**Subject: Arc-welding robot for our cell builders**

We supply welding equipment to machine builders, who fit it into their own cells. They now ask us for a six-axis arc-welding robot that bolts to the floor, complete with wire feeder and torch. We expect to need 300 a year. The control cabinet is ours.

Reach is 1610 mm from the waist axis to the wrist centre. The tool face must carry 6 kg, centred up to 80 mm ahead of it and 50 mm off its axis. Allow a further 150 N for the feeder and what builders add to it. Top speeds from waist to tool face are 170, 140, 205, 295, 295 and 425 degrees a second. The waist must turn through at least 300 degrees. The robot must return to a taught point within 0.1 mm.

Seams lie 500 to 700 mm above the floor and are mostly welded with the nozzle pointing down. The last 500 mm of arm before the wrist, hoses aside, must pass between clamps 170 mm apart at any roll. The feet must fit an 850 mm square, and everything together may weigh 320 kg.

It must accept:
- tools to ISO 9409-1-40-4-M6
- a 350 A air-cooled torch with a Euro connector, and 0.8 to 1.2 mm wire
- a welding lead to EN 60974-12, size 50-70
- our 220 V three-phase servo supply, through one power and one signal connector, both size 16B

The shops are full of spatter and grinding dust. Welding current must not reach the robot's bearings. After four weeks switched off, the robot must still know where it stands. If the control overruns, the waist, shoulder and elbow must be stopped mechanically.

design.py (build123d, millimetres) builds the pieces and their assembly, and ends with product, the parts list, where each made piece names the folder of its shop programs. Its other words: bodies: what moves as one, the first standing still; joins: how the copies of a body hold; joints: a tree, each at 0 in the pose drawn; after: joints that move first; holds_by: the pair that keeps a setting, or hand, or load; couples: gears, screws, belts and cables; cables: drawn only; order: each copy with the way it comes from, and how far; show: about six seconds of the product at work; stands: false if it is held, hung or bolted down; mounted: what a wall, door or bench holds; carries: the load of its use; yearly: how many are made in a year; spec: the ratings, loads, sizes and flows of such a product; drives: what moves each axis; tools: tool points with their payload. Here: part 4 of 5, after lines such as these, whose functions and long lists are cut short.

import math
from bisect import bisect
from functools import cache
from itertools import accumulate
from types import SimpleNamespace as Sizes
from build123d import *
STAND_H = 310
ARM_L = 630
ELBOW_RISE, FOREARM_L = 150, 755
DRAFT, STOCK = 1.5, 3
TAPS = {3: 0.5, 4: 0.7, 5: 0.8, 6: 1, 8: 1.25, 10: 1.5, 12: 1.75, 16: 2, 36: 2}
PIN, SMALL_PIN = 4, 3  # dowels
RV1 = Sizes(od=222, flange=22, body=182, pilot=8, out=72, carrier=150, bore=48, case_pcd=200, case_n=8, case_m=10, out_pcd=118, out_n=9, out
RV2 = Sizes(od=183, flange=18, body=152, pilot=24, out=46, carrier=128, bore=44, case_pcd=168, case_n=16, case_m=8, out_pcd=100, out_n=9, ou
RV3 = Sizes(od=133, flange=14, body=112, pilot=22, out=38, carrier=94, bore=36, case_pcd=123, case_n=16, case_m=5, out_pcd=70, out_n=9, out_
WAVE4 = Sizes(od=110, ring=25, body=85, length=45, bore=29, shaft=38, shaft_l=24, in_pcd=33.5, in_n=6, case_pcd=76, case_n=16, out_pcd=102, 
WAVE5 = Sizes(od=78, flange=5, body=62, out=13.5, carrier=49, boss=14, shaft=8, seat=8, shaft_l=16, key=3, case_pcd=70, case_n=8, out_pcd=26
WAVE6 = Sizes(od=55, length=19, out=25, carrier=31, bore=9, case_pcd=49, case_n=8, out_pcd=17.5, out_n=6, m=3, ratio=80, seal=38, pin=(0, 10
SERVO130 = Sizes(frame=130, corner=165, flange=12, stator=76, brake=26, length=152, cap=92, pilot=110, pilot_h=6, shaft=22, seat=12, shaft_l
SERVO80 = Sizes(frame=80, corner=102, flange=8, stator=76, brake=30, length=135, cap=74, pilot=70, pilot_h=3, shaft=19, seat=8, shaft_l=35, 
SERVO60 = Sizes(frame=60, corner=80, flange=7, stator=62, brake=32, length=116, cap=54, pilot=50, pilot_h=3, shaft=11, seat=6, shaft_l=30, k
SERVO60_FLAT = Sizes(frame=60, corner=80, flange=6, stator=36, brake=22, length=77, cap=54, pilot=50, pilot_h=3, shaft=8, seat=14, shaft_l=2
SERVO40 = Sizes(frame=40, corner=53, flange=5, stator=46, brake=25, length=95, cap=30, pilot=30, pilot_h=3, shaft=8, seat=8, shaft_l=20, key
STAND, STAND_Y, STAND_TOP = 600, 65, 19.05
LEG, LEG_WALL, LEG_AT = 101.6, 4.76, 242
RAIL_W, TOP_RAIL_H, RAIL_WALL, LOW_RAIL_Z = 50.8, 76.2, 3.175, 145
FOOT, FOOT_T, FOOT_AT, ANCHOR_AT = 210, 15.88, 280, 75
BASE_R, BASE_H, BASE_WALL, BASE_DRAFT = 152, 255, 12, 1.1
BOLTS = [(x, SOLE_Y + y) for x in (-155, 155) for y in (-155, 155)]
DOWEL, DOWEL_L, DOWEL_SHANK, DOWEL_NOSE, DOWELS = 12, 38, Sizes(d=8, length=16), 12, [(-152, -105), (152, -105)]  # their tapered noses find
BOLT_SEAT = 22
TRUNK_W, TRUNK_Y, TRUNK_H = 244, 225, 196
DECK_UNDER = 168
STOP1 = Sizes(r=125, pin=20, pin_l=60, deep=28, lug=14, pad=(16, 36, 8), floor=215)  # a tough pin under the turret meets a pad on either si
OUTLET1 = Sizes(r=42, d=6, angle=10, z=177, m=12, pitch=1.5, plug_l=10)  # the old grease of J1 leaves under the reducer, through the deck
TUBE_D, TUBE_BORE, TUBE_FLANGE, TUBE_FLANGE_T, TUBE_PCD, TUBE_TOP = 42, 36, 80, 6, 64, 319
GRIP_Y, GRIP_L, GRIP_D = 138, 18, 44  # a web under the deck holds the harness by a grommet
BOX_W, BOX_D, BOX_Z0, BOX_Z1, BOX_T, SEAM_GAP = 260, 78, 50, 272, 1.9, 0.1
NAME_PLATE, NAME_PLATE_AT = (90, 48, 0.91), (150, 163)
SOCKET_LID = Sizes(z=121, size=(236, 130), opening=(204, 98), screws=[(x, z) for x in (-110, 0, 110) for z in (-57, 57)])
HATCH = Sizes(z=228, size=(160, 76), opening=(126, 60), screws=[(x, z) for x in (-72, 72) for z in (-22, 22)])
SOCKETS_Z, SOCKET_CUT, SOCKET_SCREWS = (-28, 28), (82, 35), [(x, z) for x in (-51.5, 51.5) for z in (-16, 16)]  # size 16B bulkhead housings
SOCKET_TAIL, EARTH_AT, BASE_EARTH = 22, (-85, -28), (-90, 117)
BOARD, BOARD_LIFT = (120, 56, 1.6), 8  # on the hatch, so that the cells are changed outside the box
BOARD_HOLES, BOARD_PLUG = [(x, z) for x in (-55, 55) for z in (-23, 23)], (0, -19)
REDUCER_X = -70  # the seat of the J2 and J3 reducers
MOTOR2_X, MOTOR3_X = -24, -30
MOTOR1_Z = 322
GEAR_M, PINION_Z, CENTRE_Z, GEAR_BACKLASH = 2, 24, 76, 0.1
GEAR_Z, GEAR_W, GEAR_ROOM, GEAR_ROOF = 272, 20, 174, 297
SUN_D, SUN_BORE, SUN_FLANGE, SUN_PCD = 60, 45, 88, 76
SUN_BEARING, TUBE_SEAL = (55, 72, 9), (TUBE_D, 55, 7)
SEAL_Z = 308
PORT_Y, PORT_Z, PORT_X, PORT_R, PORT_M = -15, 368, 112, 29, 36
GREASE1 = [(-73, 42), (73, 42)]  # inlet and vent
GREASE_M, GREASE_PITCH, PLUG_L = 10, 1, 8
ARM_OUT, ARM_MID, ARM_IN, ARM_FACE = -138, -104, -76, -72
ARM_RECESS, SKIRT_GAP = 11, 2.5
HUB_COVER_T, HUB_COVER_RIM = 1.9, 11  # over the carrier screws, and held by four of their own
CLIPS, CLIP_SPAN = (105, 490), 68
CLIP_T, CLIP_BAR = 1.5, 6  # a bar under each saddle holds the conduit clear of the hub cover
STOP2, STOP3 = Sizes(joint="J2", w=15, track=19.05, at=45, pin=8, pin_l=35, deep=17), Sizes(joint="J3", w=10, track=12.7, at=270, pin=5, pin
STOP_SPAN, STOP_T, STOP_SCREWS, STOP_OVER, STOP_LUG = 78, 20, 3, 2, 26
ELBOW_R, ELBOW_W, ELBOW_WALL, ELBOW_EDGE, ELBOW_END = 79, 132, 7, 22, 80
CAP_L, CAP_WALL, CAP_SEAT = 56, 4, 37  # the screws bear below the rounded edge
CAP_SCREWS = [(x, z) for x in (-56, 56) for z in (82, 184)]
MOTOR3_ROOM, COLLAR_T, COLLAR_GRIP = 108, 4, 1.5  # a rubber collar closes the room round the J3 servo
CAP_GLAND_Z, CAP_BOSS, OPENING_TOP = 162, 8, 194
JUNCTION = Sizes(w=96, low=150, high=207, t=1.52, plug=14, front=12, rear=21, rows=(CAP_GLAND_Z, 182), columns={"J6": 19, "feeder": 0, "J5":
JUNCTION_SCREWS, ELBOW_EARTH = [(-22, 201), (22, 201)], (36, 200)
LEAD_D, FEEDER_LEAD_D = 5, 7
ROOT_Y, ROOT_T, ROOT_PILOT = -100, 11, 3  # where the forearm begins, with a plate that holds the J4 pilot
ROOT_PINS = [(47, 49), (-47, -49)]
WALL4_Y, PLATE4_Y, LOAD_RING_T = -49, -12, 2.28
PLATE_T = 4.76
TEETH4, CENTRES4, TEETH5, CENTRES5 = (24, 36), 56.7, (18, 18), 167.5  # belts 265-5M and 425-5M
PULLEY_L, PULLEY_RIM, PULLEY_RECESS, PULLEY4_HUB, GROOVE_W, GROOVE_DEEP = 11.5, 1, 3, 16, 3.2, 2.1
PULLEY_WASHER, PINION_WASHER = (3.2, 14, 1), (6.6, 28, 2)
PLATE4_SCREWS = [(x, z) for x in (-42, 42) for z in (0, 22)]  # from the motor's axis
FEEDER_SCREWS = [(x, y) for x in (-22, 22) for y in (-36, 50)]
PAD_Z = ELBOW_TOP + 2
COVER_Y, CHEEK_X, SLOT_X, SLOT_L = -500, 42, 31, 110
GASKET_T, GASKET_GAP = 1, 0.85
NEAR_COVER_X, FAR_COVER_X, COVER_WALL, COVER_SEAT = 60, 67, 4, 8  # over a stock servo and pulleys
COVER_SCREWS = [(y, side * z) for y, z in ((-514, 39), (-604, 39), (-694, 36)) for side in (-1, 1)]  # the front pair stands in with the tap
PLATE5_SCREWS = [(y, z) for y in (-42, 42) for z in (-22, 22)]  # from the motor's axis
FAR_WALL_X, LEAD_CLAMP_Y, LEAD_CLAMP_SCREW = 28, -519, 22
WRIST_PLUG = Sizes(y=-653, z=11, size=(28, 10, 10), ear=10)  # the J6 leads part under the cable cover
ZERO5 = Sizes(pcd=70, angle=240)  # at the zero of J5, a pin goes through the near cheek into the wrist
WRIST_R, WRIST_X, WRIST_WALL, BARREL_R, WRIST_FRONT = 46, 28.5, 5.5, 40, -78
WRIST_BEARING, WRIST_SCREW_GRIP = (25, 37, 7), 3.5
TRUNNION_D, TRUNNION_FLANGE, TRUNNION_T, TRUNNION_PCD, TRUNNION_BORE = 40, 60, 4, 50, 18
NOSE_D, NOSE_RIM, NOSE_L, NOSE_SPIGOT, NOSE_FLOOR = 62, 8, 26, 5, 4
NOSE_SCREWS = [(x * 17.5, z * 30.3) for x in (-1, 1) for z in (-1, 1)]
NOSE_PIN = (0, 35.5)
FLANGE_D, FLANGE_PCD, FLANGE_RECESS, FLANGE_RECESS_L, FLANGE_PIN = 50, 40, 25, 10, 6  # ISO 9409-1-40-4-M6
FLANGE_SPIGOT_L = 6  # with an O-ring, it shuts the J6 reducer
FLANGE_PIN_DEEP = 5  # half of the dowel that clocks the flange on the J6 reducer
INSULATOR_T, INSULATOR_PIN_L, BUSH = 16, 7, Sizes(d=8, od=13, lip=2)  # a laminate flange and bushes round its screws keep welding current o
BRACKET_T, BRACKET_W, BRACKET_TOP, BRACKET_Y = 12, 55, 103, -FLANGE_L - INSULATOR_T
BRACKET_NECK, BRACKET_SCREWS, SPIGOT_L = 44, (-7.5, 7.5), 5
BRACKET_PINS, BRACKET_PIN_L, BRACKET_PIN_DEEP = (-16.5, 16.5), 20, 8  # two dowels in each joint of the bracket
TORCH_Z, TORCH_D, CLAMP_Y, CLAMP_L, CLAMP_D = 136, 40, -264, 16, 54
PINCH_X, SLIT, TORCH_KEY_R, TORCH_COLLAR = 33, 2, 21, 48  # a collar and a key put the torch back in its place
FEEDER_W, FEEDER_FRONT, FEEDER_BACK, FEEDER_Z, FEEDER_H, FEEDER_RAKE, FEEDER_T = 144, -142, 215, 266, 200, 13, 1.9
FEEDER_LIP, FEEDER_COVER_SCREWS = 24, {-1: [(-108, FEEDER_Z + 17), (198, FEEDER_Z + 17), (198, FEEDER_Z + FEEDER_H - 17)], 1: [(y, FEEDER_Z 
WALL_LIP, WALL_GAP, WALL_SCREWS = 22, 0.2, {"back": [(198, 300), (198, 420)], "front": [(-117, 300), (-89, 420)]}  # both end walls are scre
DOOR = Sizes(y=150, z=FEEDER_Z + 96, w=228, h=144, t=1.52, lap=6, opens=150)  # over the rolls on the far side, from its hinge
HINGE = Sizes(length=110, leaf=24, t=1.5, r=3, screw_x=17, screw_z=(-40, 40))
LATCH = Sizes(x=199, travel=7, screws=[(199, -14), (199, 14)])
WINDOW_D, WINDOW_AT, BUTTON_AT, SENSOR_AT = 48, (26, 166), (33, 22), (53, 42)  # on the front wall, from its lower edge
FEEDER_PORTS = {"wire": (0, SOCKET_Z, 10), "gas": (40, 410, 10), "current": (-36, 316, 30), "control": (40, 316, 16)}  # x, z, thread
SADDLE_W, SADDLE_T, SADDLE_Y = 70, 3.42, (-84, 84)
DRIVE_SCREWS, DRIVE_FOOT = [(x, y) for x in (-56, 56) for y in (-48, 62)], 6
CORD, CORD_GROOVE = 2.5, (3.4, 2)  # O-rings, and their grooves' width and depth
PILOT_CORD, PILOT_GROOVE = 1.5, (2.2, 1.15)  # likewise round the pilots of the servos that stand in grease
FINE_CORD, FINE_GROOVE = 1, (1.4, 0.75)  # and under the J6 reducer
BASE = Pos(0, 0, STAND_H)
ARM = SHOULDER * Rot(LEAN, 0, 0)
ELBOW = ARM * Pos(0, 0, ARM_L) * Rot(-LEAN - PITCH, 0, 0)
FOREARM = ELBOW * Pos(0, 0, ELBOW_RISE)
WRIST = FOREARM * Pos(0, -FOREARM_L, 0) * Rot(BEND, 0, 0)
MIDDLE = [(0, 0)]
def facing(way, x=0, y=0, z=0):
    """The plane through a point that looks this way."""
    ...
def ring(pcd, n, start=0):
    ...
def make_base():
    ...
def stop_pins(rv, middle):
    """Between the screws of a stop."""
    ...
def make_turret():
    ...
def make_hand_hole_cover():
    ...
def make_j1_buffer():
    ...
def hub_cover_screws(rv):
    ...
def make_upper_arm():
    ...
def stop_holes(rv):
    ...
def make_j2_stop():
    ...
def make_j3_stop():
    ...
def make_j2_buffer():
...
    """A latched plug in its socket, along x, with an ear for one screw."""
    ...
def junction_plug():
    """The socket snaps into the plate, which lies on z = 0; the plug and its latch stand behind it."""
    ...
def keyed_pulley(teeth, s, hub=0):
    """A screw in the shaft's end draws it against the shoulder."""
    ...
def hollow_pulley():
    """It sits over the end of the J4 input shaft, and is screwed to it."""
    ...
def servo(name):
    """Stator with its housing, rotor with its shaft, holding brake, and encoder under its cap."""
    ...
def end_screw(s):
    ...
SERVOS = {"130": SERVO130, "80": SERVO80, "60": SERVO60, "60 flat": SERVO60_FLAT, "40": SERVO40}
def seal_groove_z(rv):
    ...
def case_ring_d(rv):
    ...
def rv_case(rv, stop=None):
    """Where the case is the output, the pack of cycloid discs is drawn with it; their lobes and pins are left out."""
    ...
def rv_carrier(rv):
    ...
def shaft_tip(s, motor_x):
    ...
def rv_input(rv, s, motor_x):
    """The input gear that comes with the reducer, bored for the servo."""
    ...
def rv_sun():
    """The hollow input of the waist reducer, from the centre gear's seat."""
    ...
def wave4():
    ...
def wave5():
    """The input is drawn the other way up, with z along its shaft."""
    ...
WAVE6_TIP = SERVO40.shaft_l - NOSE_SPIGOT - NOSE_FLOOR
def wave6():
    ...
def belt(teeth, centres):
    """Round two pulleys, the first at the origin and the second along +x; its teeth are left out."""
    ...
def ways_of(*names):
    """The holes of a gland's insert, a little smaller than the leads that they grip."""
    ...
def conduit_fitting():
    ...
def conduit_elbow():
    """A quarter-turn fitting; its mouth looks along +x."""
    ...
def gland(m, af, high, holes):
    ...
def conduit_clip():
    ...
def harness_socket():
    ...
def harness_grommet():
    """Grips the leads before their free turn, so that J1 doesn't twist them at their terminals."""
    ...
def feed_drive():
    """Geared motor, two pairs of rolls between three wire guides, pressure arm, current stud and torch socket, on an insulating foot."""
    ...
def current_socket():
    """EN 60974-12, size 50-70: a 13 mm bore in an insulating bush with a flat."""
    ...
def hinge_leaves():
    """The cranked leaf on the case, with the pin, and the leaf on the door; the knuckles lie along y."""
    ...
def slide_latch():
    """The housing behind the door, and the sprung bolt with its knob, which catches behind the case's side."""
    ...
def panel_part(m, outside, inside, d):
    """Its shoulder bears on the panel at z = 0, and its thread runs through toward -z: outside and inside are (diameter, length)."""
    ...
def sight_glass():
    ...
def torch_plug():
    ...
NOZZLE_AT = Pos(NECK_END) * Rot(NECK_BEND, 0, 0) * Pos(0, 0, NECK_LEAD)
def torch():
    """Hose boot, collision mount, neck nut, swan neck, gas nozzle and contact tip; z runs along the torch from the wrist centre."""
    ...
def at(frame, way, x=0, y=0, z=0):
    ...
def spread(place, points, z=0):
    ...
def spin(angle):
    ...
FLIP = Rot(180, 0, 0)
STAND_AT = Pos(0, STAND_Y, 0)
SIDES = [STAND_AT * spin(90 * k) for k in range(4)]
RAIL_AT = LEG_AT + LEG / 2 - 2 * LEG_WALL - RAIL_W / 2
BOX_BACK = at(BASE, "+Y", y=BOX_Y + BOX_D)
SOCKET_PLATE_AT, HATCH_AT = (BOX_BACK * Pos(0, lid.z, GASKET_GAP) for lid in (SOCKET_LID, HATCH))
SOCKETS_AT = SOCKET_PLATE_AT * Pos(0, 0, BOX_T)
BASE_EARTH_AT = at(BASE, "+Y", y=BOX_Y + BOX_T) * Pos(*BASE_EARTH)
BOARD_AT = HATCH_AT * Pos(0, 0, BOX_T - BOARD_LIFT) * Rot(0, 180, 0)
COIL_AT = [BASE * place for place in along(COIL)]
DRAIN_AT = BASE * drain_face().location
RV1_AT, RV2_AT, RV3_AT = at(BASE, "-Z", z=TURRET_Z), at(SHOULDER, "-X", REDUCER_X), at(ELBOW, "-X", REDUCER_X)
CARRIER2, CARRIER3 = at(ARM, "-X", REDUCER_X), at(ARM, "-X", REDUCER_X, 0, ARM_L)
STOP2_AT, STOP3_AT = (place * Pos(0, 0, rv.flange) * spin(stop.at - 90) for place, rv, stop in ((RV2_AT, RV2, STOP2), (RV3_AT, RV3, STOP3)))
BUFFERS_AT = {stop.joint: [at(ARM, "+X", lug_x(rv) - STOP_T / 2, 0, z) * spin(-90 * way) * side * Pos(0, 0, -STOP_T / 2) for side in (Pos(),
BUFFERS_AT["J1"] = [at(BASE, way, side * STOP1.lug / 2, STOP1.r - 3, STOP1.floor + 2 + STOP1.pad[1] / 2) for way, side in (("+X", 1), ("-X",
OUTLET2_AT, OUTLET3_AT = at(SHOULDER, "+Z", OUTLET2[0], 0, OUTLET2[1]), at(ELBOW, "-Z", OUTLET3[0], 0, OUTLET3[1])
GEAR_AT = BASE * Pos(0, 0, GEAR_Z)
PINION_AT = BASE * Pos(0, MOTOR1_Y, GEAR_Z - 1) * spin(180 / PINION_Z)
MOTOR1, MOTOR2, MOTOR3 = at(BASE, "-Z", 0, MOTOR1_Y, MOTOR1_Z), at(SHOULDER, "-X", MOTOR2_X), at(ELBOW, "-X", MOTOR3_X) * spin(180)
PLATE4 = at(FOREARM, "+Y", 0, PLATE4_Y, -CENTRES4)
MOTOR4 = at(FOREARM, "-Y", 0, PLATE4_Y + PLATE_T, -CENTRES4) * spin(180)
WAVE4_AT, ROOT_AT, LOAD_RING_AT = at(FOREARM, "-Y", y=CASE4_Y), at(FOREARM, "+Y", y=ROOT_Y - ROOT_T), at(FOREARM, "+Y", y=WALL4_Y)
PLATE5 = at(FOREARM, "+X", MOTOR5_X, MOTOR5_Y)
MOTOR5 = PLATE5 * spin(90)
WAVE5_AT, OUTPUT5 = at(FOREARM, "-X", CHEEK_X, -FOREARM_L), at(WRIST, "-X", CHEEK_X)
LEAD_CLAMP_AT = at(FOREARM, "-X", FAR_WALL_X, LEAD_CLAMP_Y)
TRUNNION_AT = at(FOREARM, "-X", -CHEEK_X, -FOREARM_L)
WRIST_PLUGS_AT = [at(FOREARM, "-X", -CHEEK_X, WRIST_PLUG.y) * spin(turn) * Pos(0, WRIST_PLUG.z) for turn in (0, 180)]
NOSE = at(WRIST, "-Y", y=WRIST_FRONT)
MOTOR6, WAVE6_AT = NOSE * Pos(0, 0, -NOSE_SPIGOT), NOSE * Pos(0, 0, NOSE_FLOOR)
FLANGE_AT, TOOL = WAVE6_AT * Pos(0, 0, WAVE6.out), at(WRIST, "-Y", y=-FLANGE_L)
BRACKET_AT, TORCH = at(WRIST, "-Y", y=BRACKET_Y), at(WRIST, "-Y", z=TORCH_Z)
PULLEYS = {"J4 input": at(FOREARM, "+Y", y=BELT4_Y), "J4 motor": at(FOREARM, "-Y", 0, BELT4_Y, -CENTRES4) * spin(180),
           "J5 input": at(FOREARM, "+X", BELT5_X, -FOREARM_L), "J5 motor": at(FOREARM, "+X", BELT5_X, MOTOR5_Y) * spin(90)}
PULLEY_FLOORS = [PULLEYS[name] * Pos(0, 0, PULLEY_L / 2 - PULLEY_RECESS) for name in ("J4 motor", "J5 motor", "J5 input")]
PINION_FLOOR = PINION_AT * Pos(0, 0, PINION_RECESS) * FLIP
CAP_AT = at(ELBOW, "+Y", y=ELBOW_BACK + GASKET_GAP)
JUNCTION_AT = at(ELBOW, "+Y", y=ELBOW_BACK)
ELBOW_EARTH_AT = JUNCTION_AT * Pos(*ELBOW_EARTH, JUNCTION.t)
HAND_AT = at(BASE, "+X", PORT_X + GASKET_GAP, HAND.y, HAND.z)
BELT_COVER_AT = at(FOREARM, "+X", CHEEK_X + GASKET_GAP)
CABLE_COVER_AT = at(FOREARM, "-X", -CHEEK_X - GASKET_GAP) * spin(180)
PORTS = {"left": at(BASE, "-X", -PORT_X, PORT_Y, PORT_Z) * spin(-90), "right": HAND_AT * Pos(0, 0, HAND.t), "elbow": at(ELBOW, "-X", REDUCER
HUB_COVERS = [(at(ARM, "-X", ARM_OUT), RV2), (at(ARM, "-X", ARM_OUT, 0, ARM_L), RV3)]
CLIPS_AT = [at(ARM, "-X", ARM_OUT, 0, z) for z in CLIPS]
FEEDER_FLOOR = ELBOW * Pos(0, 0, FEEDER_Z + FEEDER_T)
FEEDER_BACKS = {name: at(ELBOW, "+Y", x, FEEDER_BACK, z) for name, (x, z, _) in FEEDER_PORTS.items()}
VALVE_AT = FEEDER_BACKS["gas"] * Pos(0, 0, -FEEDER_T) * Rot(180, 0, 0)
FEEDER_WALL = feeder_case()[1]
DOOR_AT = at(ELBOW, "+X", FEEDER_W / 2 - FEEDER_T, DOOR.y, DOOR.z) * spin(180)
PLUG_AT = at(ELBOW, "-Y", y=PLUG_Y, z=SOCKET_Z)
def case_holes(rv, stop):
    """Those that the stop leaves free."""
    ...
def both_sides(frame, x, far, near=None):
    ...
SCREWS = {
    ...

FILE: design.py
    "J2 case screw": ("ISO4762", RV2.case_m, 35, spread(RV2_AT, case_holes(RV2, STOP2), RV2.flange)),
    "J2 stop screw": ("ISO4762", RV2.case_m, 35 + STOP_T, spread(STOP2_AT, stop_holes(RV2), STOP_T)),
    "J2 motor screw": ("ISO4762", SERVO130.m, 25, spread(MOTOR2 * Rot(180, 0, 0), ring(SERVO130.pcd, 4, 45), SERVO130.flange)),
    "J2 input screw": ("ISO4762", 6, 30, spread(RV2_AT, MIDDLE, shaft_tip(SERVO130, MOTOR2_X) + 20)),
    "J2 carrier screw": ("ISO4762", RV2.out_m, 30, spread(at(ARM, "-X", ARM_OUT + ARM_RECESS), ring(RV2.out_pcd, RV2.out_n, 90))),
    "Hub cover screw": ("ISO7380", 4, 8, [p for place, rv in HUB_COVERS for p in spread(place, hub_cover_screws(rv), HUB_COVER_T)]),
    "Clip screw": ("ISO4762", 5, 16, [p for clip in CLIPS_AT for p in spread(clip, [(-CLIP_SPAN / 2, 0), (CLIP_SPAN / 2, 0)], CLIP_BAR + CLIP_T)]),
    "J3 carrier screw": ("ISO4762", RV3.out_m, 35, spread(at(ARM, "-X", ARM_OUT + ARM_RECESS, 0, ARM_L), ring(RV3.out_pcd, RV3.out_n, 90))),
    "J3 case screw": ("ISO4762", RV3.case_m, 25, spread(RV3_AT, case_holes(RV3, STOP3), RV3.flange)),
    "J3 stop screw": ("ISO4762", RV3.case_m, 25 + STOP_T, spread(STOP3_AT, stop_holes(RV3), STOP_T)),
    "J3 motor screw": ("ISO4762", SERVO80.m, 16, spread(MOTOR3 * Rot(180, 0, 0), ring(SERVO80.pcd, 4, 45), SERVO80.flange)),
    "J3 input screw": ("ISO4762", 6, 30, spread(RV3_AT, MIDDLE, shaft_tip(SERVO80, MOTOR3_X) + 20)),
    "J4 case screw": ("ISO4762", WAVE4.m, 20, spread(LOAD_RING_AT, CASE4_SCREWS, LOAD_RING_T)),
    "J4 motor screw": ("ISO4762", SERVO60.m, 12, spread(PLATE4, ring(SERVO60.pcd, 4, 45), PLATE_T + SERVO60.flange)),
    "J4 plate screw": ("ISO4762", 4, 12, spread(PLATE4, PLATE4_SCREWS, PLATE_T)),
    "J4 input screw": ("ISO4762", 3, 10, spread(PULLEYS["J4 input"], INPUT4_SCREWS, PULLEY_L / 2)),
    "Pulley screw": ("ISO7380", 3, 6, [place * Pos(0, 0, PULLEY_WASHER[2]) for place in PULLEY_FLOORS]),
    "Junction screw": ("ISO4762", 4, 8, spread(JUNCTION_AT, JUNCTION_SCREWS, JUNCTION.t)),
    "Elbow earth screw": ("ISO4762", 4, 10, spread(ELBOW_EARTH_AT, MIDDLE, 0.5)),
    "Cap screw": ("ISO4762", 4, 45, spread(CAP_AT, CAP_SCREWS, CAP_SEAT)),
    "J4 output screw": ("ISO4762", WAVE4.m, 45, spread(ROOT_AT, OUTPUT4_SCREWS, ROOT_T - ROOT_PILOT + WAVE4.ring)),
    "J5 case screw": ("ISO4762", WAVE5.m, 12, spread(at(FOREARM, "+X", CHEEK_X, -FOREARM_L), ring(WAVE5.case_pcd, WAVE5.case_n, 22.5), WAVE5.flange)),
    "J5 motor screw": ("ISO4762", SERVO60_FLAT.m, 10, spread(PLATE5 * Rot(180, 0, 0), ring(SERVO60.pcd, 4, 45), SERVO60_FLAT.flange)),
    "J5 plate screw": ("ISO4762", 4, 12, spread(PLATE5, PLATE5_SCREWS, PLATE_T)),
    "Wrist plug screw": ("ISO4762", 3, 8, [place * Pos(0, WRIST_PLUG.ear, 2) for place in WRIST_PLUGS_AT]),
    "Lead clamp screw": ("ISO4762", 4, 12, spread(LEAD_CLAMP_AT, [(0, LEAD_CLAMP_SCREW)], 4)),
    "Trunnion screw": ("ISO4762", 3, 12, spread(TRUNNION_AT, ring(TRUNNION_PCD, 4, 45), TRUNNION_T)),
    "Belt cover screw": ("ISO4762", 4, 16, spread(BELT_COVER_AT, COVER_SCREWS, COVER_SEAT)),
    "Cable cover screw": ("ISO4762", 4, 16, spread(CABLE_COVER_AT, COVER_SCREWS, COVER_SEAT)),
    "J5 output screw": ("ISO4762", WAVE5.out_m, 10, spread(at(WRIST, "-X", WRIST_X - WRIST_SCREW_GRIP), ring(WAVE5.out_pcd, WAVE5.out_n))),
    "Nose screw": ("ISO4762", 4, 16, spread(NOSE, NOSE_SCREWS, NOSE_RIM)),
    "J6 motor screw": ("ISO4762", SERVO40.m, 10, spread(MOTOR6 * Rot(180, 0, 0), ring(SERVO40.pcd, 4, 45), SERVO40.flange)),
    "J6 case screw": ("ISO4762", WAVE6.m, 25, spread(WAVE6_AT, ring(WAVE6.case_pcd, WAVE6.case_n, 22.5), WAVE6.length)),
    "J6 input screw": ("ISO4762", 3, 8, spread(WAVE6_AT, MIDDLE, WAVE6_TIP + 2)),
    "Flange screw": ("ISO4762", WAVE6.m, 25, spread(FLANGE_AT, ring(WAVE6.out_pcd, WAVE6.out_n), FLANGE_T - FLANGE_RECESS_L)),
    "Tool screw": ("ISO4762", 6, 40, spread(BRACKET_AT, ring(FLANGE_PCD, 4, 45), BRACKET_T + BUSH.lip + 1.6)),
    "Bracket screw": ("ISO4762", 6, 25, spread(at(WRIST, "+Y", y=BRACKET_Y), [(x, BRACKET_TOP - BRACKET_T / 2) for x in BRACKET_SCREWS])),
    "Clamp foot screw": ("ISO4762", 5, 20, [at(WRIST, "-Z", x, CLAMP_Y, BRACKET_TOP - BRACKET_T) for x in BRACKET_SCREWS]),
    "Pinch screw": ("ISO4762", 5, 20, [at(WRIST, "+Z", PINCH_X, CLAMP_Y, TORCH_Z + 10)]),
    "Saddle screw": ("ISO4762", 6, 16, spread(ELBOW, FEEDER_SCREWS, PAD_Z + SADDLE_T)),
    "Feed drive screw": ("ISO4762", 5, 16, spread(FEEDER_FLOOR, DRIVE_SCREWS, DRIVE_FOOT)),
    "Feeder cover screw": ("ISO7380", 4, 8, both_sides(ELBOW, FEEDER_W / 2, FEEDER_COVER_SCREWS[1], FEEDER_COVER_SCREWS[-1])),
    "Feeder wall screw": ("ISO7380", 4, 8, [at(ELBOW, "+X", FEEDER_W / 2 - FEEDER_T, y, z) for points in WALL_SCREWS.values() for y, z in points]),
    "Hinge screw": ("ISO7380", 4, 8, spread(DOOR_AT, [(-HINGE.screw_x, z) for z in HINGE.screw_z], DOOR.t + HINGE.t)),
    "Door screw": ("ISO7380", 4, 6, spread(DOOR_AT, [(HINGE.screw_x, z) for z in HINGE.screw_z], DOOR.t + HINGE.t)),
    "Latch screw": ("ISO7380", 4, 8, spread(DOOR_AT, LATCH.screws, DOOR.t)),
}
# These clamp less than their own diameter, and so are bought with a locking patch on the thread (DIN 267-28)
PATCHED = ("Box plate screw", "Pinion screw", "Hand hole screw", "Hub cover screw", "Pulley screw", "Junction screw", "J5 output screw", "J6 input screw", "Saddle screw",
           "Feeder cover screw", "Feeder wall screw", "Door screw")
# name: its screw, the sheet that it is pressed into, and how far it lies under the screw's head
CLINCH_NUTS = {
    "Box nut": ("Box screw", "Connector box", 2 * BOX_T + GASKET_GAP), "Hatch nut": ("Hatch screw", "Connector box", 2 * BOX_T + GASKET_GAP), "Socket nut": ("Socket screw", "Socket plate", 4 + BOX_T),
    "Feed drive nut": ("Feed drive screw", "Feeder saddle", DRIVE_FOOT + FEEDER_T + SADDLE_T), "Feeder cover nut": ("Feeder cover screw", "Feeder case", 2 * FEEDER_T),
    "Feeder wall nut": ("Feeder wall screw", "Feeder case", 2 * FEEDER_T + WALL_GAP), "Hinge nut": ("Hinge screw", "Feeder case", DOOR.t + HINGE.t + FEEDER_T), "Door nut": ("Door screw", "Feeder door", DOOR.t + HINGE.t),
}

# name: size, length, the piece that it is pressed into, and its places
DOWEL_PINS = {
    "J1 stop pin": (STOP1.pin, STOP1.pin_l, "Turret", spread(RV1_AT, [(0, STOP1.r)], -STOP1.deep)),
    "J2 stop dowel": (STOP2.pin, STOP2.pin_l, "J2 reducer case", spread(RV2_AT, stop_pins(RV2, STOP2.at), RV2.flange - STOP2.deep)),
    "J3 stop dowel": (STOP3.pin, STOP3.pin_l, "J3 reducer case", spread(RV3_AT, stop_pins(RV3, STOP3.at), RV3.flange - STOP3.deep)),
    "Root dowel": (PIN, 20, "Forearm", spread(ROOT_AT, ROOT_PINS, 1 - ROOT_T)),
    "Nose dowel": (SMALL_PIN, 12, "Wrist", spread(NOSE, [NOSE_PIN], -5)),
    "Flange dowel": (SMALL_PIN, 2 * FLANGE_PIN_DEEP, "Tool flange", spread(FLANGE_AT, [WAVE6.pin], -FLANGE_PIN_DEEP)),
    "Tool dowel": (FLANGE_PIN, 16, "Tool flange", spread(TOOL, [(0, FLANGE_PCD / 2)], INSULATOR_PIN_L - 16)),
    "Insulator dowel": (FLANGE_PIN, 16, "Bracket plate", spread(BRACKET_AT, [(0, -FLANGE_PCD / 2)], -INSULATOR_PIN_L)),
    "Bracket dowel": (PIN, BRACKET_PIN_L, "Bracket arm", spread(BRACKET_AT, [(x, BRACKET_TOP - BRACKET_T / 2) for x in BRACKET_PINS], BRACKET_T + BRACKET_PIN_DEEP - BRACKET_PIN_L)),
    "Clamp dowel": (PIN, BRACKET_PIN_L, "Torch clamp", spread(WRIST, [(x, CLAMP_Y) for x in BRACKET_PINS], BRACKET_TOP + BRACKET_PIN_DEEP - BRACKET_PIN_L)),
}
SCREW_SHAPES = {"ISO4762": cap_screw, "ISO7380": button_screw, "ISO4017": hex_bolt}


def screws(name):
    standard, m, length, places = SCREWS[name]
    screw = SCREW_SHAPES[standard](m, length)
    return [screw.moved(place) for place in places]


def dowels(name):
    d, length, _, places = DOWEL_PINS[name]
    pin = dowel(d, length)
    return [pin.moved(place) for place in places]


def clinch_nuts(name):
    screw, _, grip = CLINCH_NUTS[name]
    _, m, _, places = SCREWS[screw]
    piece = clinch_nut(m)
    return [piece.moved(place * Pos(0, 0, -grip) * Rot(180, 0, 0)) for place in places]


def pilot_ring(place, s):
    return place * Pos(0, 0, PILOT_GROOVE[1] - PILOT_CORD / 2) * o_ring(s.pilot, PILOT_CORD)


def feeder_front(u, up):
    """A place on the outside of the feeder's front wall."""
    return ELBOW * FEEDER_WALL.location * Pos(u, up, 0)


SMALL_NUTS = [feeder_front(*BUTTON_AT), FEEDER_BACKS["wire"], VALVE_AT, feeder_front(*SENSOR_AT)]

if __name__ == "__main__":
    foot, leg, low_rail, top_rail, cover_gasket, j5_pulley = make_foot(), make_leg(), make_low_rail(), make_top_rail(), make_cover_gasket(), keyed_pulley(TEETH5[0], WAVE5)
    j1_buffer, j2_buffer, j3_buffer, leaves, latch = make_j1_buffer(), make_j2_buffer(), make_j3_buffer(), hinge_leaves(), slide_latch()
    servo130, servo80, servo60, servo60_flat, servo40 = map(servo, SERVOS)
    reducer4, reducer5, reducer6 = wave4(), wave5(), wave6()
    small_gland = gland(16, 19, 25, [(0, 0, FEEDER_LEAD_D)])
    boot, mount, neck_nut, swan_neck, nozzle, contact_tip = torch()
    assembly = Compound(children=[
        *[side * Pos(FOOT_AT, FOOT_AT, 0) * foot for side in SIDES],  # Foot
        *[side * Pos(LEG_AT, LEG_AT, FOOT_T) * leg for side in SIDES],  # Leg
        *[side * Pos(RAIL_AT, RAIL_L / 2, LOW_RAIL_Z) * Rot(90, 0, 0) * low_rail for side in SIDES],  # Low rail
        *[side * Pos(RAIL_AT, RAIL_L / 2, STAND_H - STAND_TOP - TOP_RAIL_H / 2) * Rot(90, 0, 0) * top_rail for side in SIDES],  # Top rail
        STAND_AT * Pos(0, 0, STAND_H - STAND_TOP) * make_stand_top(),  # Stand top-1
        *[place * locating_pin() for place in spread(BASE, DOWELS, -DOWEL_SHANK.length)],  # Base dowel
        BASE * make_base(),  # Base-1
        *[place * collar(17, 30, 3) for place in spread(BASE, BOLTS, BOLT_SEAT)],  # Base washer
        *screws("Base bolt"),  # Base bolt
        BASE * Pos(-TRUNK_W / 2 - 4, NAME_PLATE_AT[0], -STOCK) * Rot(0, BASE_DRAFT, 0) * facing("-X", z=NAME_PLATE_AT[1]).location * make_name_plate(),  # Name plate-1
        BASE * Pos(0, 0, DECK_UNDER) * make_cable_tube(),  # Cable tube-1
        BASE * Pos(0, 0, DECK_UNDER + TUBE_GROOVE_Z) * o_ring(TUBE_RING),  # Cable tube O-ring-1
        BASE * Pos(0, 0, DECK_UNDER - TUBE_FLANGE_T) * FLIP * tube_bush(),  # Tube bush-1
        BASE * Pos(0, 0, TUBE_TOP) * tube_bush(),  # Tube bush-2
        COIL_AT[0] * Pos(0, 0, -GRIP_L / 2) * harness_grommet(),  # Harness grommet-1
        DRAIN_AT * set_screw(OUTLET1.m, OUTLET1.plug_l),  # Waist drain screw-1
        *[place * j1_buffer for place in BUFFERS_AT["J1"]],  # J1 buffer
        *screws("Cable tube screw"),  # Cable tube screw
        at(BASE, "+Y", y=TRUNK_Y) * make_box_gasket(),  # Box gasket-1
        BASE * make_box_plate(),  # Box plate-1
        *clinch_nuts("Box nut"),  # Box nut
        *screws("Box plate screw"),  # Box plate screw
        *screws("Base earth screw"),  # Base earth screw
        *[place * collar(3, 4.2, BOARD_LIFT) for place in spread(BOARD_AT, BOARD_HOLES, -BOARD_LIFT)],  # Board standoff
        BOARD_AT * make_battery_board(),  # Battery board-1
        *screws("Board screw"),  # Board screw
        BASE * make_connector_box(),  # Connector box-1
        *clinch_nuts("Hatch nut"),  # Hatch nut
        BOX_BACK * Pos(0, HATCH.z) * make_hatch_gasket(),  # Hatch gasket-1
        HATCH_AT * make_battery_hatch(),  # Battery hatch-1
        *screws("Hatch screw"),  # Hatch screw
        BOX_BACK * Pos(0, SOCKET_LID.z) * make_socket_plate_gasket(),  # Socket plate gasket-1
        SOCKET_PLATE_AT * make_socket_plate(),  # Socket plate-1
        *clinch_nuts("Socket nut"),  # Socket nut
        *screws("Box screw"),  # Box screw
        SOCKETS_AT * Pos(0, SOCKETS_Z[0]) * harness_socket(),  # Power socket-1
        SOCKETS_AT * Pos(0, SOCKETS_Z[1]) * harness_socket(),  # Signal socket-1
        *screws("Socket screw"),  # Socket screw
        *[place * collar(6.4, 11, 0.7) for place in (SOCKETS_AT * Pos(*EARTH_AT), BASE_EARTH_AT)],  # Earth washer
        *screws("Earth screw"),  # Earth screw
        SOCKET_PLATE_AT * Pos(*EARTH_AT, -5.2) * nut(6, 10, 5.2),  # Earth nut-1
        RV1_AT * rv_case(RV1),  # J1 reducer case-1
        RV1_AT * rv_carrier(RV1),  # J1 reducer carrier-1
        GEAR_AT * rv_sun(),  # J1 reducer input-1
        RV1_AT * Pos(0, 0, seal_groove_z(RV1)) * o_ring(case_ring_d(RV1)),  # J1 case O-ring-1
        RV1_AT * Pos(0, 0, RV1.out - CORD_GROOVE[1] + CORD / 2) * o_ring(RV1.seal + 1),  # J1 carrier O-ring-1
        *screws("J1 case screw"),  # J1 case screw
        *screws("J1 carrier screw"),  # J1 carrier screw
        GEAR_AT * make_centre_gear(),  # Centre gear-1
        *screws("Centre gear screw"),  # Centre gear screw
        BASE * Pos(0, 0, GEAR_ROOF) * bearing(*SUN_BEARING)[0],  # Sun bearing inner-1
        BASE * Pos(0, 0, GEAR_ROOF) * bearing(*SUN_BEARING)[1],  # Sun bearing outer-1
        BASE * Pos(0, 0, SEAL_Z) * lip_seal(*TUBE_SEAL),  # Tube seal-1
        BASE * make_turret(),  # Turret-1
        *dowels("J1 stop pin"),  # J1 stop pin
        *[place * set_screw(GREASE_M, PLUG_L) for place in spread(BASE, GREASE1, MOTOR1_Z)],  # J1 grease plug
        pilot_ring(MOTOR1, SERVO130),  # J1 motor O-ring-1
        MOTOR1 * servo130[0],  # J1 stator-1
        MOTOR1 * spin(-180 / PINION_Z) * servo130[1],  # J1 rotor-1
        MOTOR1 * servo130[2],  # J1 brake-1
        MOTOR1 * servo130[3],  # J1 encoder-1
        PINION_AT * make_pinion(),  # Pinion-1
        PINION_FLOOR * collar(*PINION_WASHER),  # Pinion washer-1
        *screws("Pinion screw"),  # Pinion screw
        *screws("J1 motor screw"),  # J1 motor screw
        PORTS["left"] * conduit_elbow(),  # Conduit elbow-1
        PORTS["right"] * gland(PORT_M, 42, 22, ways_of("J1 power", "J1 encoder", "J2 power", "J2 encoder")),  # Lead gland-1
        HAND_AT * Pos(0, 0, -6) * nut(PORT_M, 46, 6),  # Lead gland nut-1
        HAND_AT * Pos(0, 0, -GASKET_GAP) * make_hand_hole_gasket(),  # Hand hole gasket-1
        HAND_AT * make_hand_hole_cover(),  # Hand hole cover-1
        *screws("Hand hole screw"),  # Hand hole screw
        RV2_AT * rv_case(RV2, STOP2),  # J2 reducer case-1
        CARRIER2 * rv_carrier(RV2),  # J2 reducer carrier-1
        RV2_AT * rv_input(RV2, SERVO130, MOTOR2_X),  # J2 reducer input-1
        RV2_AT * Pos(0, 0, seal_groove_z(RV2)) * o_ring(case_ring_d(RV2)),  # J2 case O-ring-1
        CARRIER2 * Pos(0, 0, RV2.out - CORD_GROOVE[1] + CORD / 2) * o_ring(RV2.seal + 1),  # J2 carrier O-ring-1
        *screws("J2 case screw"),  # J2 case screw
        *screws("J2 carrier screw"),  # J2 carrier screw
        STOP2_AT * make_j2_stop(),  # J2 stop-1
        *screws("J2 stop screw"),  # J2 stop screw
        *dowels("J2 stop dowel"),  # J2 stop dowel
        *[place * j2_buffer for place in BUFFERS_AT["J2"]],  # J2 buffer
        pilot_ring(MOTOR2, SERVO130),  # J2 motor O-ring-1
        MOTOR2 * servo130[0],  # J2 stator-1
        MOTOR2 * servo130[1],  # J2 rotor-1
        MOTOR2 * servo130[2],  # J2 brake-1
        MOTOR2 * servo130[3],  # J2 encoder-1
        *screws("J2 motor screw"),  # J2 motor screw
        *screws("J2 input screw"),  # J2 input screw
        CARRIER2 * Pos(0, 0, REDUCER_X - ARM_OUT - ARM_RECESS) * set_screw(GREASE_M, PLUG_L),  # J2 grease plug-1
        OUTLET2_AT * set_screw(GREASE_M, PLUG_L),  # J2 grease plug-2
        ARM * make_upper_arm(),  # Upper arm-1
        *[place * conduit_clip() for place in CLIPS_AT],  # Conduit clip
        *screws("Clip screw"),  # Clip screw
        RV3_AT * rv_case(RV3, STOP3),  # J3 reducer case-1
        CARRIER3 * rv_carrier(RV3),  # J3 reducer carrier-1
        RV3_AT * spin(180) * rv_input(RV3, SERVO80, MOTOR3_X),  # J3 reducer input-1
        RV3_AT * Pos(0, 0, seal_groove_z(RV3)) * o_ring(case_ring_d(RV3)),  # J3 case O-ring-1
        CARRIER3 * Pos(0, 0, RV3.out - CORD_GROOVE[1] + CORD / 2) * o_ring(RV3.seal + 1),  # J3 carrier O-ring-1
        *screws("J3 case screw"),  # J3 case screw
        *screws("J3 carrier screw"),  # J3 carrier screw
        STOP3_AT * make_j3_stop(),  # J3 stop-1
        *screws("J3 stop screw"),  # J3 stop screw
        *dowels("J3 stop dowel"),  # J3 stop dowel
        *[place * j3_buffer for place in BUFFERS_AT["J3"]],  # J3 buffer
        pilot_ring(MOTOR3, SERVO80),  # J3 motor O-ring-1
        MOTOR3 * servo80[0],  # J3 stator-1
        MOTOR3 * servo80[1],  # J3 rotor-1
        MOTOR3 * servo80[2],  # J3 brake-1
        MOTOR3 * servo80[3],  # J3 encoder-1
        *screws("J3 motor screw"),  # J3 motor screw
        *screws("J3 input screw"),  # J3 input screw
        at(ELBOW, "+X", ELBOW_END - COLLAR_T) * make_motor_collar(),  # Motor collar-1
        CARRIER3 * Pos(0, 0, REDUCER_X - ARM_OUT - ARM_RECESS) * set_screw(GREASE_M, PLUG_L),  # J3 grease plug-1
        OUTLET3_AT * set_screw(GREASE_M, PLUG_L),  # J3 grease plug-2
        HUB_COVERS[0][0] * make_j2_hub_cover(),  # J2 hub cover-1
        HUB_COVERS[1][0] * make_j3_hub_cover(),  # J3 hub cover-1
        *screws("Hub cover screw"),  # Hub cover screw
        ELBOW * make_elbow(),  # Elbow-1
        PORTS["elbow"] * conduit_fitting(),  # Conduit fitting-1
        JUNCTION_AT * make_harness_junction(),  # Harness junction-1
        *[place * junction_plug() for place in spread(JUNCTION_AT, JUNCTION_PLUGS)],  # Junction plug
        *screws("Junction screw"),  # Junction screw
        ELBOW_EARTH_AT * collar(4.3, 8, 0.5),  # Elbow earth washer-1
        *screws("Elbow earth screw"),  # Elbow earth screw
        CAP_AT * Pos(0, 0, -GASKET_GAP) * make_cap_gasket(),  # Cap gasket-1
        CAP_AT * make_elbow_cap(),  # Elbow cap-1
        CAP_AT * Pos(0, CAP_GLAND_Z, CAP_L) * small_gland,  # Cap gland-1
        *screws("Cap screw"),  # Cap screw
        WAVE4_AT * reducer4[0],  # J4 reducer case-1
        WAVE4_AT * reducer4[1],  # J4 reducer output-1
        WAVE4_AT * reducer4[2],  # J4 reducer input-1
        LOAD_RING_AT * make_load_ring(),  # Load ring-1
        *screws("J4 case screw"),  # J4 case screw
        *screws("J4 output screw"),  # J4 output screw
        MOTOR4 * servo60[0],  # J4 stator-1
        MOTOR4 * servo60[1],  # J4 rotor-1
        MOTOR4 * servo60[2],  # J4 brake-1
        MOTOR4 * servo60[3],  # J4 encoder-1
        PLATE4 * make_j4_motor_plate(),  # J4 motor plate-1
        *screws("J4 motor screw"),  # J4 motor screw
        *screws("J4 plate screw"),  # J4 plate screw
        PULLEYS["J4 motor"] * keyed_pulley(TEETH4[0], SERVO60, PULLEY4_HUB),  # J4 motor pulley-1
        PULLEYS["J4 input"] * hollow_pulley(),  # J4 input pulley-1
        *[place * collar(*PULLEY_WASHER) for place in PULLEY_FLOORS],  # Pulley washer
        *screws("Pulley screw"),  # Pulley screw
        *screws("J4 input screw"),  # J4 input screw
        PULLEYS["J4 motor"] * spin(-90) * belt(TEETH4, CENTRES4),  # J4 belt-1
        FOREARM * make_forearm(),  # Forearm-1
        ROOT_AT * make_root_plate(),  # Root plate-1
        *dowels("Root dowel"),  # Root dowel
        ROOT_AT * make_cable_sleeve(),  # Cable sleeve-1
        WAVE5_AT * reducer5[0],  # J5 reducer case-1
        OUTPUT5 * reducer5[1],  # J5 reducer output-1
        at(FOREARM, "+X", CHEEK_X, -FOREARM_L) * reducer5[2],  # J5 reducer input-1
        *screws("J5 case screw"),  # J5 case screw
        *screws("J5 output screw"),  # J5 output screw
        MOTOR5 * servo60_flat[0],  # J5 stator-1
        MOTOR5 * servo60_flat[1],  # J5 rotor-1
        MOTOR5 * servo60_flat[2],  # J5 brake-1
        MOTOR5 * servo60_flat[3],  # J5 encoder-1
        PLATE5 * make_j5_motor_plate(),  # J5 motor plate-1
        *screws("J5 motor screw"),  # J5 motor screw
        *screws("J5 plate screw"),  # J5 plate screw
        PULLEYS["J5 motor"] * j5_pulley,  # J5 pulley-1
        PULLEYS["J5 input"] * j5_pulley,  # J5 pulley-2
        PULLEYS["J5 motor"] * spin(90) * belt(TEETH5, CENTRES5),  # J5 belt-1
        LEAD_CLAMP_AT * lead_clamp(),  # Lead clamp-1
        *screws("Lead clamp screw"),  # Lead clamp screw
        *[place * wrist_plug() for place in WRIST_PLUGS_AT],  # Wrist plug
        *screws("Wrist plug screw"),  # Wrist plug screw
        TRUNNION_AT * Pos(*ring(ZERO5.pcd, 1, ZERO5.angle)[0]) * solid_of([*shank(PIN + 0.05, 6), (3.5, 0), (3.5, 1.5), (0, 1.5)]),  # Zero hole cap-1
        TRUNNION_AT * make_trunnion(),  # Trunnion-1
        TRUNNION_AT * cable_bush(),  # Cable bush-1
        *screws("Trunnion screw"),  # Trunnion screw
        at(WRIST, "+X", 1 - SLOT_X) * bearing(*WRIST_BEARING)[0],  # Wrist bearing inner-1
        at(WRIST, "+X", 1 - SLOT_X) * bearing(*WRIST_BEARING)[1],  # Wrist bearing outer-1
        *[place * Pos(0, 0, -GASKET_GAP) * cover_gasket for place in (BELT_COVER_AT, CABLE_COVER_AT)],  # Cover gasket
        BELT_COVER_AT * make_belt_cover(),  # Belt cover-1
        CABLE_COVER_AT * make_cable_cover(),  # Cable cover-1
        *screws("Belt cover screw"),  # Belt cover screw
        *screws("Cable cover screw"),  # Cable cover screw
        WRIST * make_wrist(),  # Wrist-1
        NOSE * make_wrist_nose(),  # Wrist nose-1
        *screws("Nose screw"),  # Nose screw
        *dowels("Nose dowel"),  # Nose dowel
        pilot_ring(MOTOR6, SERVO40),  # J6 motor O-ring-1
        WAVE6_AT * Pos(0, 0, FINE_GROOVE[1] - FINE_CORD / 2) * o_ring(WAVE6.seal, FINE_CORD),  # J6 case O-ring-1
        MOTOR6 * servo40[0],  # J6 stator-1
        MOTOR6 * servo40[1],  # J6 rotor-1
        MOTOR6 * servo40[2],  # J6 brake-1
        MOTOR6 * servo40[3],  # J6 encoder-1
        *screws("J6 motor screw"),  # J6 motor screw
        WAVE6_AT * reducer6[0],  # J6 reducer case-1
        WAVE6_AT * reducer6[1],  # J6 reducer output-1
        WAVE6_AT * reducer6[2],  # J6 reducer input-1
        *screws("J6 case screw"),  # J6 case screw
        *screws("J6 input screw"),  # J6 input screw
        FLANGE_AT * make_tool_flange(),  # Tool flange-1
        *screws("Flange screw"),  # Flange screw
        FLANGE_AT * Pos(0, 0, -FLANGE_SPIGOT_L / 2) * o_ring(FLANGE_RING, PILOT_CORD),  # Flange O-ring-1
        *dowels("Flange dowel"),  # Flange dowel
        *dowels("Tool dowel"),  # Tool dowel
        TOOL * make_insulating_flange(),  # Insulating flange-1
        *dowels("Insulator dowel"),  # Insulator dowel
        BRACKET_AT * make_bracket_plate(),  # Bracket plate-1
        *[place * screw_bush() for place in spread(BRACKET_AT, ring(FLANGE_PCD, 4, 45), BRACKET_T)],  # Insulating bush
        *[place * collar(6.4, 12, 1.6) for place in spread(BRACKET_AT, ring(FLANGE_PCD, 4, 45), BRACKET_T + BUSH.lip)],  # Tool washer
        *screws("Tool screw"),  # Tool screw
        WRIST * Pos(0, BRACKET_Y - BRACKET_T, BRACKET_TOP) * make_bracket_arm(),  # Bracket arm-1
        *dowels("Bracket dowel"),  # Bracket dowel
        *dowels("Clamp dowel"),  # Clamp dowel
        *screws("Bracket screw"),  # Bracket screw
        TORCH * Pos(0, 0, -CLAMP_Y) * make_torch_clamp(),  # Torch clamp-1
        *screws("Clamp foot screw"),  # Clamp foot screw
        *screws("Pinch screw"),  # Pinch screw
        TORCH * boot,  # Hose boot-1
        TORCH * mount,  # Torch mount-1
        TORCH * neck_nut,  # Neck nut-1
        TORCH * swan_neck,  # Swan neck-1
        TORCH * NOZZLE_AT * nozzle,  # Gas nozzle-1
        TORCH * NOZZLE_AT * contact_tip,  # Contact tip-1
        ELBOW * make_feeder_saddle(),  # Feeder saddle-1
        *clinch_nuts("Feed drive nut"),  # Feed drive nut
        *screws("Saddle screw"),  # Saddle screw
        ELBOW * make_feeder_case(),  # Feeder case-1
        *clinch_nuts("Feeder cover nut"),  # Feeder cover nut
        *clinch_nuts("Feeder wall nut"),  # Feeder wall nut
        *screws("Feeder wall screw"),  # Feeder wall screw
        FEEDER_FLOOR * feed_drive(),  # Feed drive-1
        *screws("Feed drive screw"),  # Feed drive screw
        PLUG_AT * torch_plug(),  # Torch plug-1
        feeder_front(*WINDOW_AT) * sight_glass(),  # Sight glass-1
        feeder_front(*BUTTON_AT) * panel_part(10, (14, 6), (9, 22), 0),  # Inch button-1
        feeder_front(*SENSOR_AT) * panel_part(10, (13, 8), (9, 14), 0),  # Sensor socket-1
        FEEDER_BACKS["wire"] * panel_part(10, (16, 24), (9, 16), 2),  # Wire inlet-1
        VALVE_AT * panel_part(10, (32, 46), (8, 26), 4),  # Gas valve-1
        FEEDER_BACKS["current"] * current_socket(),  # Current socket-1
        FEEDER_BACKS["current"] * Pos(0, 0, -FEEDER_T - 8) * nut(FEEDER_PORTS["current"][2], 36, 8),  # Current socket nut-1
        FEEDER_BACKS["control"] * small_gland,  # Control gland-1
        *[place * Pos(0, 0, -FEEDER_T - 5) * nut(10, 16, 5) for place in SMALL_NUTS],  # Small panel nut
        FEEDER_BACKS["control"] * Pos(0, 0, -FEEDER_T - 5) * nut(16, 22, 5),  # Large panel nut-1
        ELBOW * make_feeder_cover(),  # Feeder cover-1
        *screws("Feeder cover screw"),  # Feeder cover screw
        *clinch_nuts("Hinge nut"),  # Hinge nut
        DOOR_AT * leaves[0],  # Hinge leaf-1
        *screws("Hinge screw"),  # Hinge screw
        DOOR_AT * leaves[1],  # Door leaf-1
        DOOR_AT * make_feeder_door(),  # Feeder door-1
        *clinch_nuts("Door nut"),  # Door nut
        *screws("Door screw"),  # Door screw
        DOOR_AT * latch[0],  # Latch housing-1
        DOOR_AT * latch[1],  # Latch bolt-1
        *screws("Latch screw"),  # Latch screw
    ])


# ================================================================ Product
ORANGE, BLACK, WHITE = "#f57a0c paint", "#151517 paint", "#ececee paint"


def point(frame, x=0, y=0, z=0):
    return [round(v, 3) for v in (frame * Pos(x, y, z)).position]


def way(frame, x=0, y=0, z=1):
    return [round(v, 5) for v in ((frame * Pos(x, y, z)).position - frame.position).normalized()]


def made(material, finish, **more):
    return {"material": material, "finish": finish, **more}


def bought(name, finish, grams=None, material="steel", threads=(), **more):
    return {"bought": name, "finish": finish, "material": material, **({"grams": grams} if grams else {}), **({"threads": list(threads)} if threads else {}), **more}


def thread(male, m, z0, z1, points=MIDDLE, pitch=None):
    return [{"male": male, "d": m, "pitch": pitch or TAPS[m], "from": [u, v, z0], "to": [u, v, z1]} for u, v in points]


MADE = {
    "Foot": made("mild steel S235", "#2b2422 paint"), "Leg": made("mild steel S235", BLACK), "Low rail": made("mild steel S235", BLACK), "Top rail": made("mild steel S235", BLACK), "Stand top": made("mild steel S235", BLACK),
    "Base": made("ductile iron", BLACK), "Turret": made("ductile iron", ORANGE), "Upper arm": made("ductile iron", ORANGE),
    **{name: made("aluminium A356", ORANGE) for name in ("Elbow", "Elbow cap", "Forearm", "Belt cover", "Cable cover", "Wrist")},
    "Wrist nose": made("aluminium 6061-T6", ORANGE), "Tool flange": made("stainless steel 303", "stainless steel"), "Trunnion": made("steel C45", "blackened steel"), "Cable tube": made("steel C45", "blackened steel"),
    "Centre gear": made("case-hardening steel 16MnCr5", "steel"), "Pinion": made("case-hardening steel 16MnCr5", "steel"), "Cable sleeve": made("acetal (POM)", "white plastic"),
    "Root plate": made("aluminium 6061-T6", ORANGE), "Load ring": made("mild steel S235", "zinc steel"), "Harness junction": made("steel DC01", "zinc steel"), "Hand hole cover": made("mild steel S235", ORANGE),
    **{f"{joint} buffer": made("TPU", "#d9a520 plastic") for joint in ("J1", "J2", "J3")},  # 95 Shore A
    "J2 stop": made("steel C45", "blackened steel"), "J3 stop": made("steel C45", "blackened steel"),
    "J4 motor plate": made("mild steel S235", "zinc steel"), "J5 motor plate": made("mild steel S235", "zinc steel"),
    **{name: made("rubber NBR", "black rubber") for name in ("Cover gasket", "Cap gasket", "Motor collar", "Box gasket", "Socket plate gasket", "Hatch gasket", "Hand hole gasket")},
    "J2 hub cover": made("steel DC01", ORANGE), "J3 hub cover": made("steel DC01", ORANGE),
    **{name: made("steel DC01", "#2a2a2c paint") for name in ("Box plate", "Connector box", "Socket plate", "Battery hatch")}, "Name plate": made("aluminium 5052-H32", "aluminium"), "Battery board": made("FR4", "green plastic"),
    **{name: made("aluminium 6061-T6", "aluminium") for name in ("Bracket plate", "Bracket arm")}, "Torch clamp": made("aluminium 6061-T6", "aluminium"), "Insulating flange": made("phenolic laminate", "#cdbf9f plastic"),
    "Feeder saddle": made("mild steel S235", "#9a9a9c paint"), "Feeder case": made("steel DC01", WHITE), "Feeder cover": made("steel DC01", WHITE), "Feeder door": made("steel DC01", WHITE),
}


def end_thread(s):
    return thread(False, end_screw(s), s.shaft_l, s.shaft_l - 2.2 * end_screw(s))


def servo_pieces(joint, s, rating, grams):
    name = f"AC servo motor 220 V {rating}, with 24 V holding brake, 17-bit absolute encoder and shaft seal" + ", on flying leads" * s.flying
    return {f"{joint} stator": bought(name, BLACK, round(0.55 * grams)), f"{joint} rotor": bought(name, "steel", round(0.22 * grams), threads=end_thread(s)),
            f"{joint} brake": bought(name, BLACK, round(0.19 * grams)), f"{joint} encoder": bought(name, "black plastic", round(0.04 * grams), "PBT-GF30")}

def rv_pieces(joint, rv, s, rating, grams, inputs=()):
    steel, case = "case-hardening steel 16MnCr5", 0.58 if rv.discs else 0.42
    name = f"RV cycloidal reducer {rating}, {rv.ratio}:1, with main bearings and output seal"
    return {f"{joint} reducer case": bought(name, "steel", round(case * grams), steel), f"{joint} reducer input": bought(name, "steel", round(0.05 * grams), steel, threads=inputs),
            f"{joint} reducer carrier": bought(name, "steel", round((0.95 - case) * grams), steel, threads=thread(False, rv.out_m, rv.out, rv.out - 21, ring(rv.out_pcd, rv.out_n, 90))),
            f"{joint} case O-ring": {"bought": f"ORING {case_ring_d(rv)}x{CORD}"}, f"{joint} carrier O-ring": {"bought": f"ORING {rv.seal + 1}x{CORD}"},
            f"{joint} motor O-ring": {"bought": f"ORING {s.pilot}x{PILOT_CORD}"}}


def wave_pieces(joint, w, rating, grams, case=(), output=(), shaft=()):
    """grams: of case, output and input."""
    name = f"strain wave reducer unit {rating}, {w.ratio}:1, with crossed-roller bearing and seals"
    return {f"{joint} reducer case": bought(name, "steel", grams[0], threads=case), f"{joint} reducer output": bought(name, "steel", grams[1], threads=output), f"{joint} reducer input": bought(name, "steel", grams[2], threads=shaft)}


TORCH_NAME = "robot MIG torch 350 A, air-cooled, 45 degree neck, with collision sensor and hose"
GREASE_PLUG = bought("DIN 906 screw plug M10x1", "zinc steel", 4, threads=thread(True, GREASE_M, 0, -PLUG_L, pitch=GREASE_PITCH))
FINE10 = thread(True, 10, 0, -10, pitch=1)
CURRENT_NAME, LATCH_NAME, HINGE_NAME = "welding current panel socket EN 60974-12, size 50-70, 400 A, insulated", "slide latch with spring and two M4 inserts", "cranked hinge 110 with a stop at 150 degrees"
BOUGHT = {
    **{name: {"bought": f"{standard} M{m}x{length}" + " with thread lock patch" * (name in PATCHED)} for name, (standard, m, length, _) in SCREWS.items()},
    **{name: {"bought": f"CLINCH M{SCREWS[screw][1]}"} for name, (screw, *_) in CLINCH_NUTS.items()},
    **{name: {"bought": f"ISO2338 {d}x{length}"} for name, (d, length, *_) in DOWEL_PINS.items()},
    **servo_pieces("J1", SERVO130, "1.5 kW, 7.2 N m", 8000), **servo_pieces("J2", SERVO130, "1.5 kW, 7.2 N m", 8000), **servo_pieces("J3", SERVO80, "750 W, 2.4 N m", 2900),
    **servo_pieces("J4", SERVO60, "200 W, 0.64 N m", 1300), **servo_pieces("J5", SERVO60_FLAT, "100 W flat, 0.32 N m", 800), **servo_pieces("J6", SERVO40, "100 W, 0.32 N m", 650),
    **rv_pieces("J1", RV1, SERVO130, "size 50C hollow, 490 N m", 15000, thread(False, 5, 0, -8, ring(SUN_PCD, 6))), **rv_pieces("J2", RV2, SERVO130, "size 60N, 600 N m", 8900), **rv_pieces("J3", RV3, SERVO80, "size 25N, 245 N m", 3800),
    **wave_pieces("J4", WAVE4, "size 25 hollow, 39 N m", (850, 800, 350), case=thread(False, WAVE4.m, 0, 14, CASE4_SCREWS), shaft=thread(False, 3, -WAVE4.shaft_l, 8 - WAVE4.shaft_l, INPUT4_SCREWS)),
    **wave_pieces("J5", WAVE5, "size 17 flat, 16 N m", (290, 135, 65), output=thread(False, WAVE5.out_m, WAVE5.out, WAVE5.out - 8, ring(WAVE5.out_pcd, WAVE5.out_n)), shaft=end_thread(WAVE5)),
    **wave_pieces("J6", WAVE6, "size 14 flat, 5.4 N m", (230, 55, 50), output=thread(False, WAVE6.m, WAVE6.out, WAVE6.out - 6, ring(WAVE6.out_pcd, WAVE6.out_n))),
    "J4 belt": bought("timing belt HTD 265-5M-9", "black rubber", 10, "rubber"), "J5 belt": bought("timing belt HTD 425-5M-9", "black rubber", 16, "rubber"),
    "J4 motor pulley": bought("timing pulley HTD 24-5M-9 with hub, bore 11 with keyway", "aluminium", 38, "aluminium"), "J5 pulley": bought("timing pulley HTD 18-5M-9, bore 8 with keyway", "aluminium", 14, "aluminium"),
    "J4 input pulley": bought("timing pulley HTD 36-5M-9, bored and drilled for the reducer's shaft", "aluminium", 42, "aluminium"),
    "Pulley washer": bought("shaft end washer 3.2x14x1", "blackened steel"), "Pinion washer": bought("shaft end washer 6.6x28x2", "blackened steel"),
    "J6 motor O-ring": {"bought": f"ORING {SERVO40.pilot}x{PILOT_CORD}"}, "J6 case O-ring": {"bought": f"ORING {WAVE6.seal}x{FINE_CORD}"}, "Flange O-ring": {"bought": f"ORING {FLANGE_RING}x{PILOT_CORD}"},
    "Sun bearing inner": bought("ball bearing 6811", "steel", 33), "Sun bearing outer": bought("ball bearing 6811", "steel", 50),
    "Wrist bearing inner": {"bought": "BEARING 6805"}, "Wrist bearing outer": {"bought": "BEARING 6805"},
    "Tube seal": bought("radial shaft seal 42x55x7 NBR", "black rubber", 12, "rubber NBR"), "Cable tube O-ring": {"bought": f"ORING {TUBE_RING}x{CORD}"},
    "J1 grease plug": GREASE_PLUG, "J2 grease plug": GREASE_PLUG, "J3 grease plug": GREASE_PLUG,
    "Waist drain screw": bought("DIN 906 screw plug M12x1.5", "zinc steel", 7, threads=thread(True, OUTLET1.m, 0, -OUTLET1.plug_l, pitch=OUTLET1.pitch)), "Zero hole cap": bought("push-in cap for a 4 hole", "black plastic", 0.2, "LDPE"),
    "Insulating bush": bought("flanged insulating bush M6, epoxy glass", "#cdbf9f plastic", 1, "phenolic laminate"), "Tool washer": {"bought": "ISO7089 M6"},
    "Base dowel": bought(f"locating pin {DOWEL}x{DOWEL_L} with shoulder and tapered nose, hardened and ground", "steel"), "Base washer": {"bought": "ISO7089 M16"}, "Earth nut": {"bought": "ISO4032 M6"},
    "Board standoff": {"bought": f"STANDOFF M3x{BOARD_LIFT}"}, "Small panel nut": {"bought": "ISO4035 M10x1"},
    "Large panel nut": bought("gland lock nut M16x1.5", "nickel", 8, "brass", thread(False, 16, 0, 5, pitch=1.5)), "Lead gland nut": bought("gland lock nut M36x2", "black plastic", 6, "PA6", thread(False, PORT_M, 0, 6)),
    "Power socket": bought("heavy-duty bulkhead connector size 16B, 40 poles, 16 A 500 V, keyed", "grey paint", 260, "aluminium"),
    "Signal socket": bought("heavy-duty bulkhead connector size 16B, 72 poles, 10 A 250 V, keyed", "grey paint", 260, "aluminium"),
    "Conduit elbow": bought("conduit fitting AD42, 90 degrees, swivel thread M36x2", "#4a4644 plastic", 110, "PA6", thread(True, PORT_M, 0, -12)),
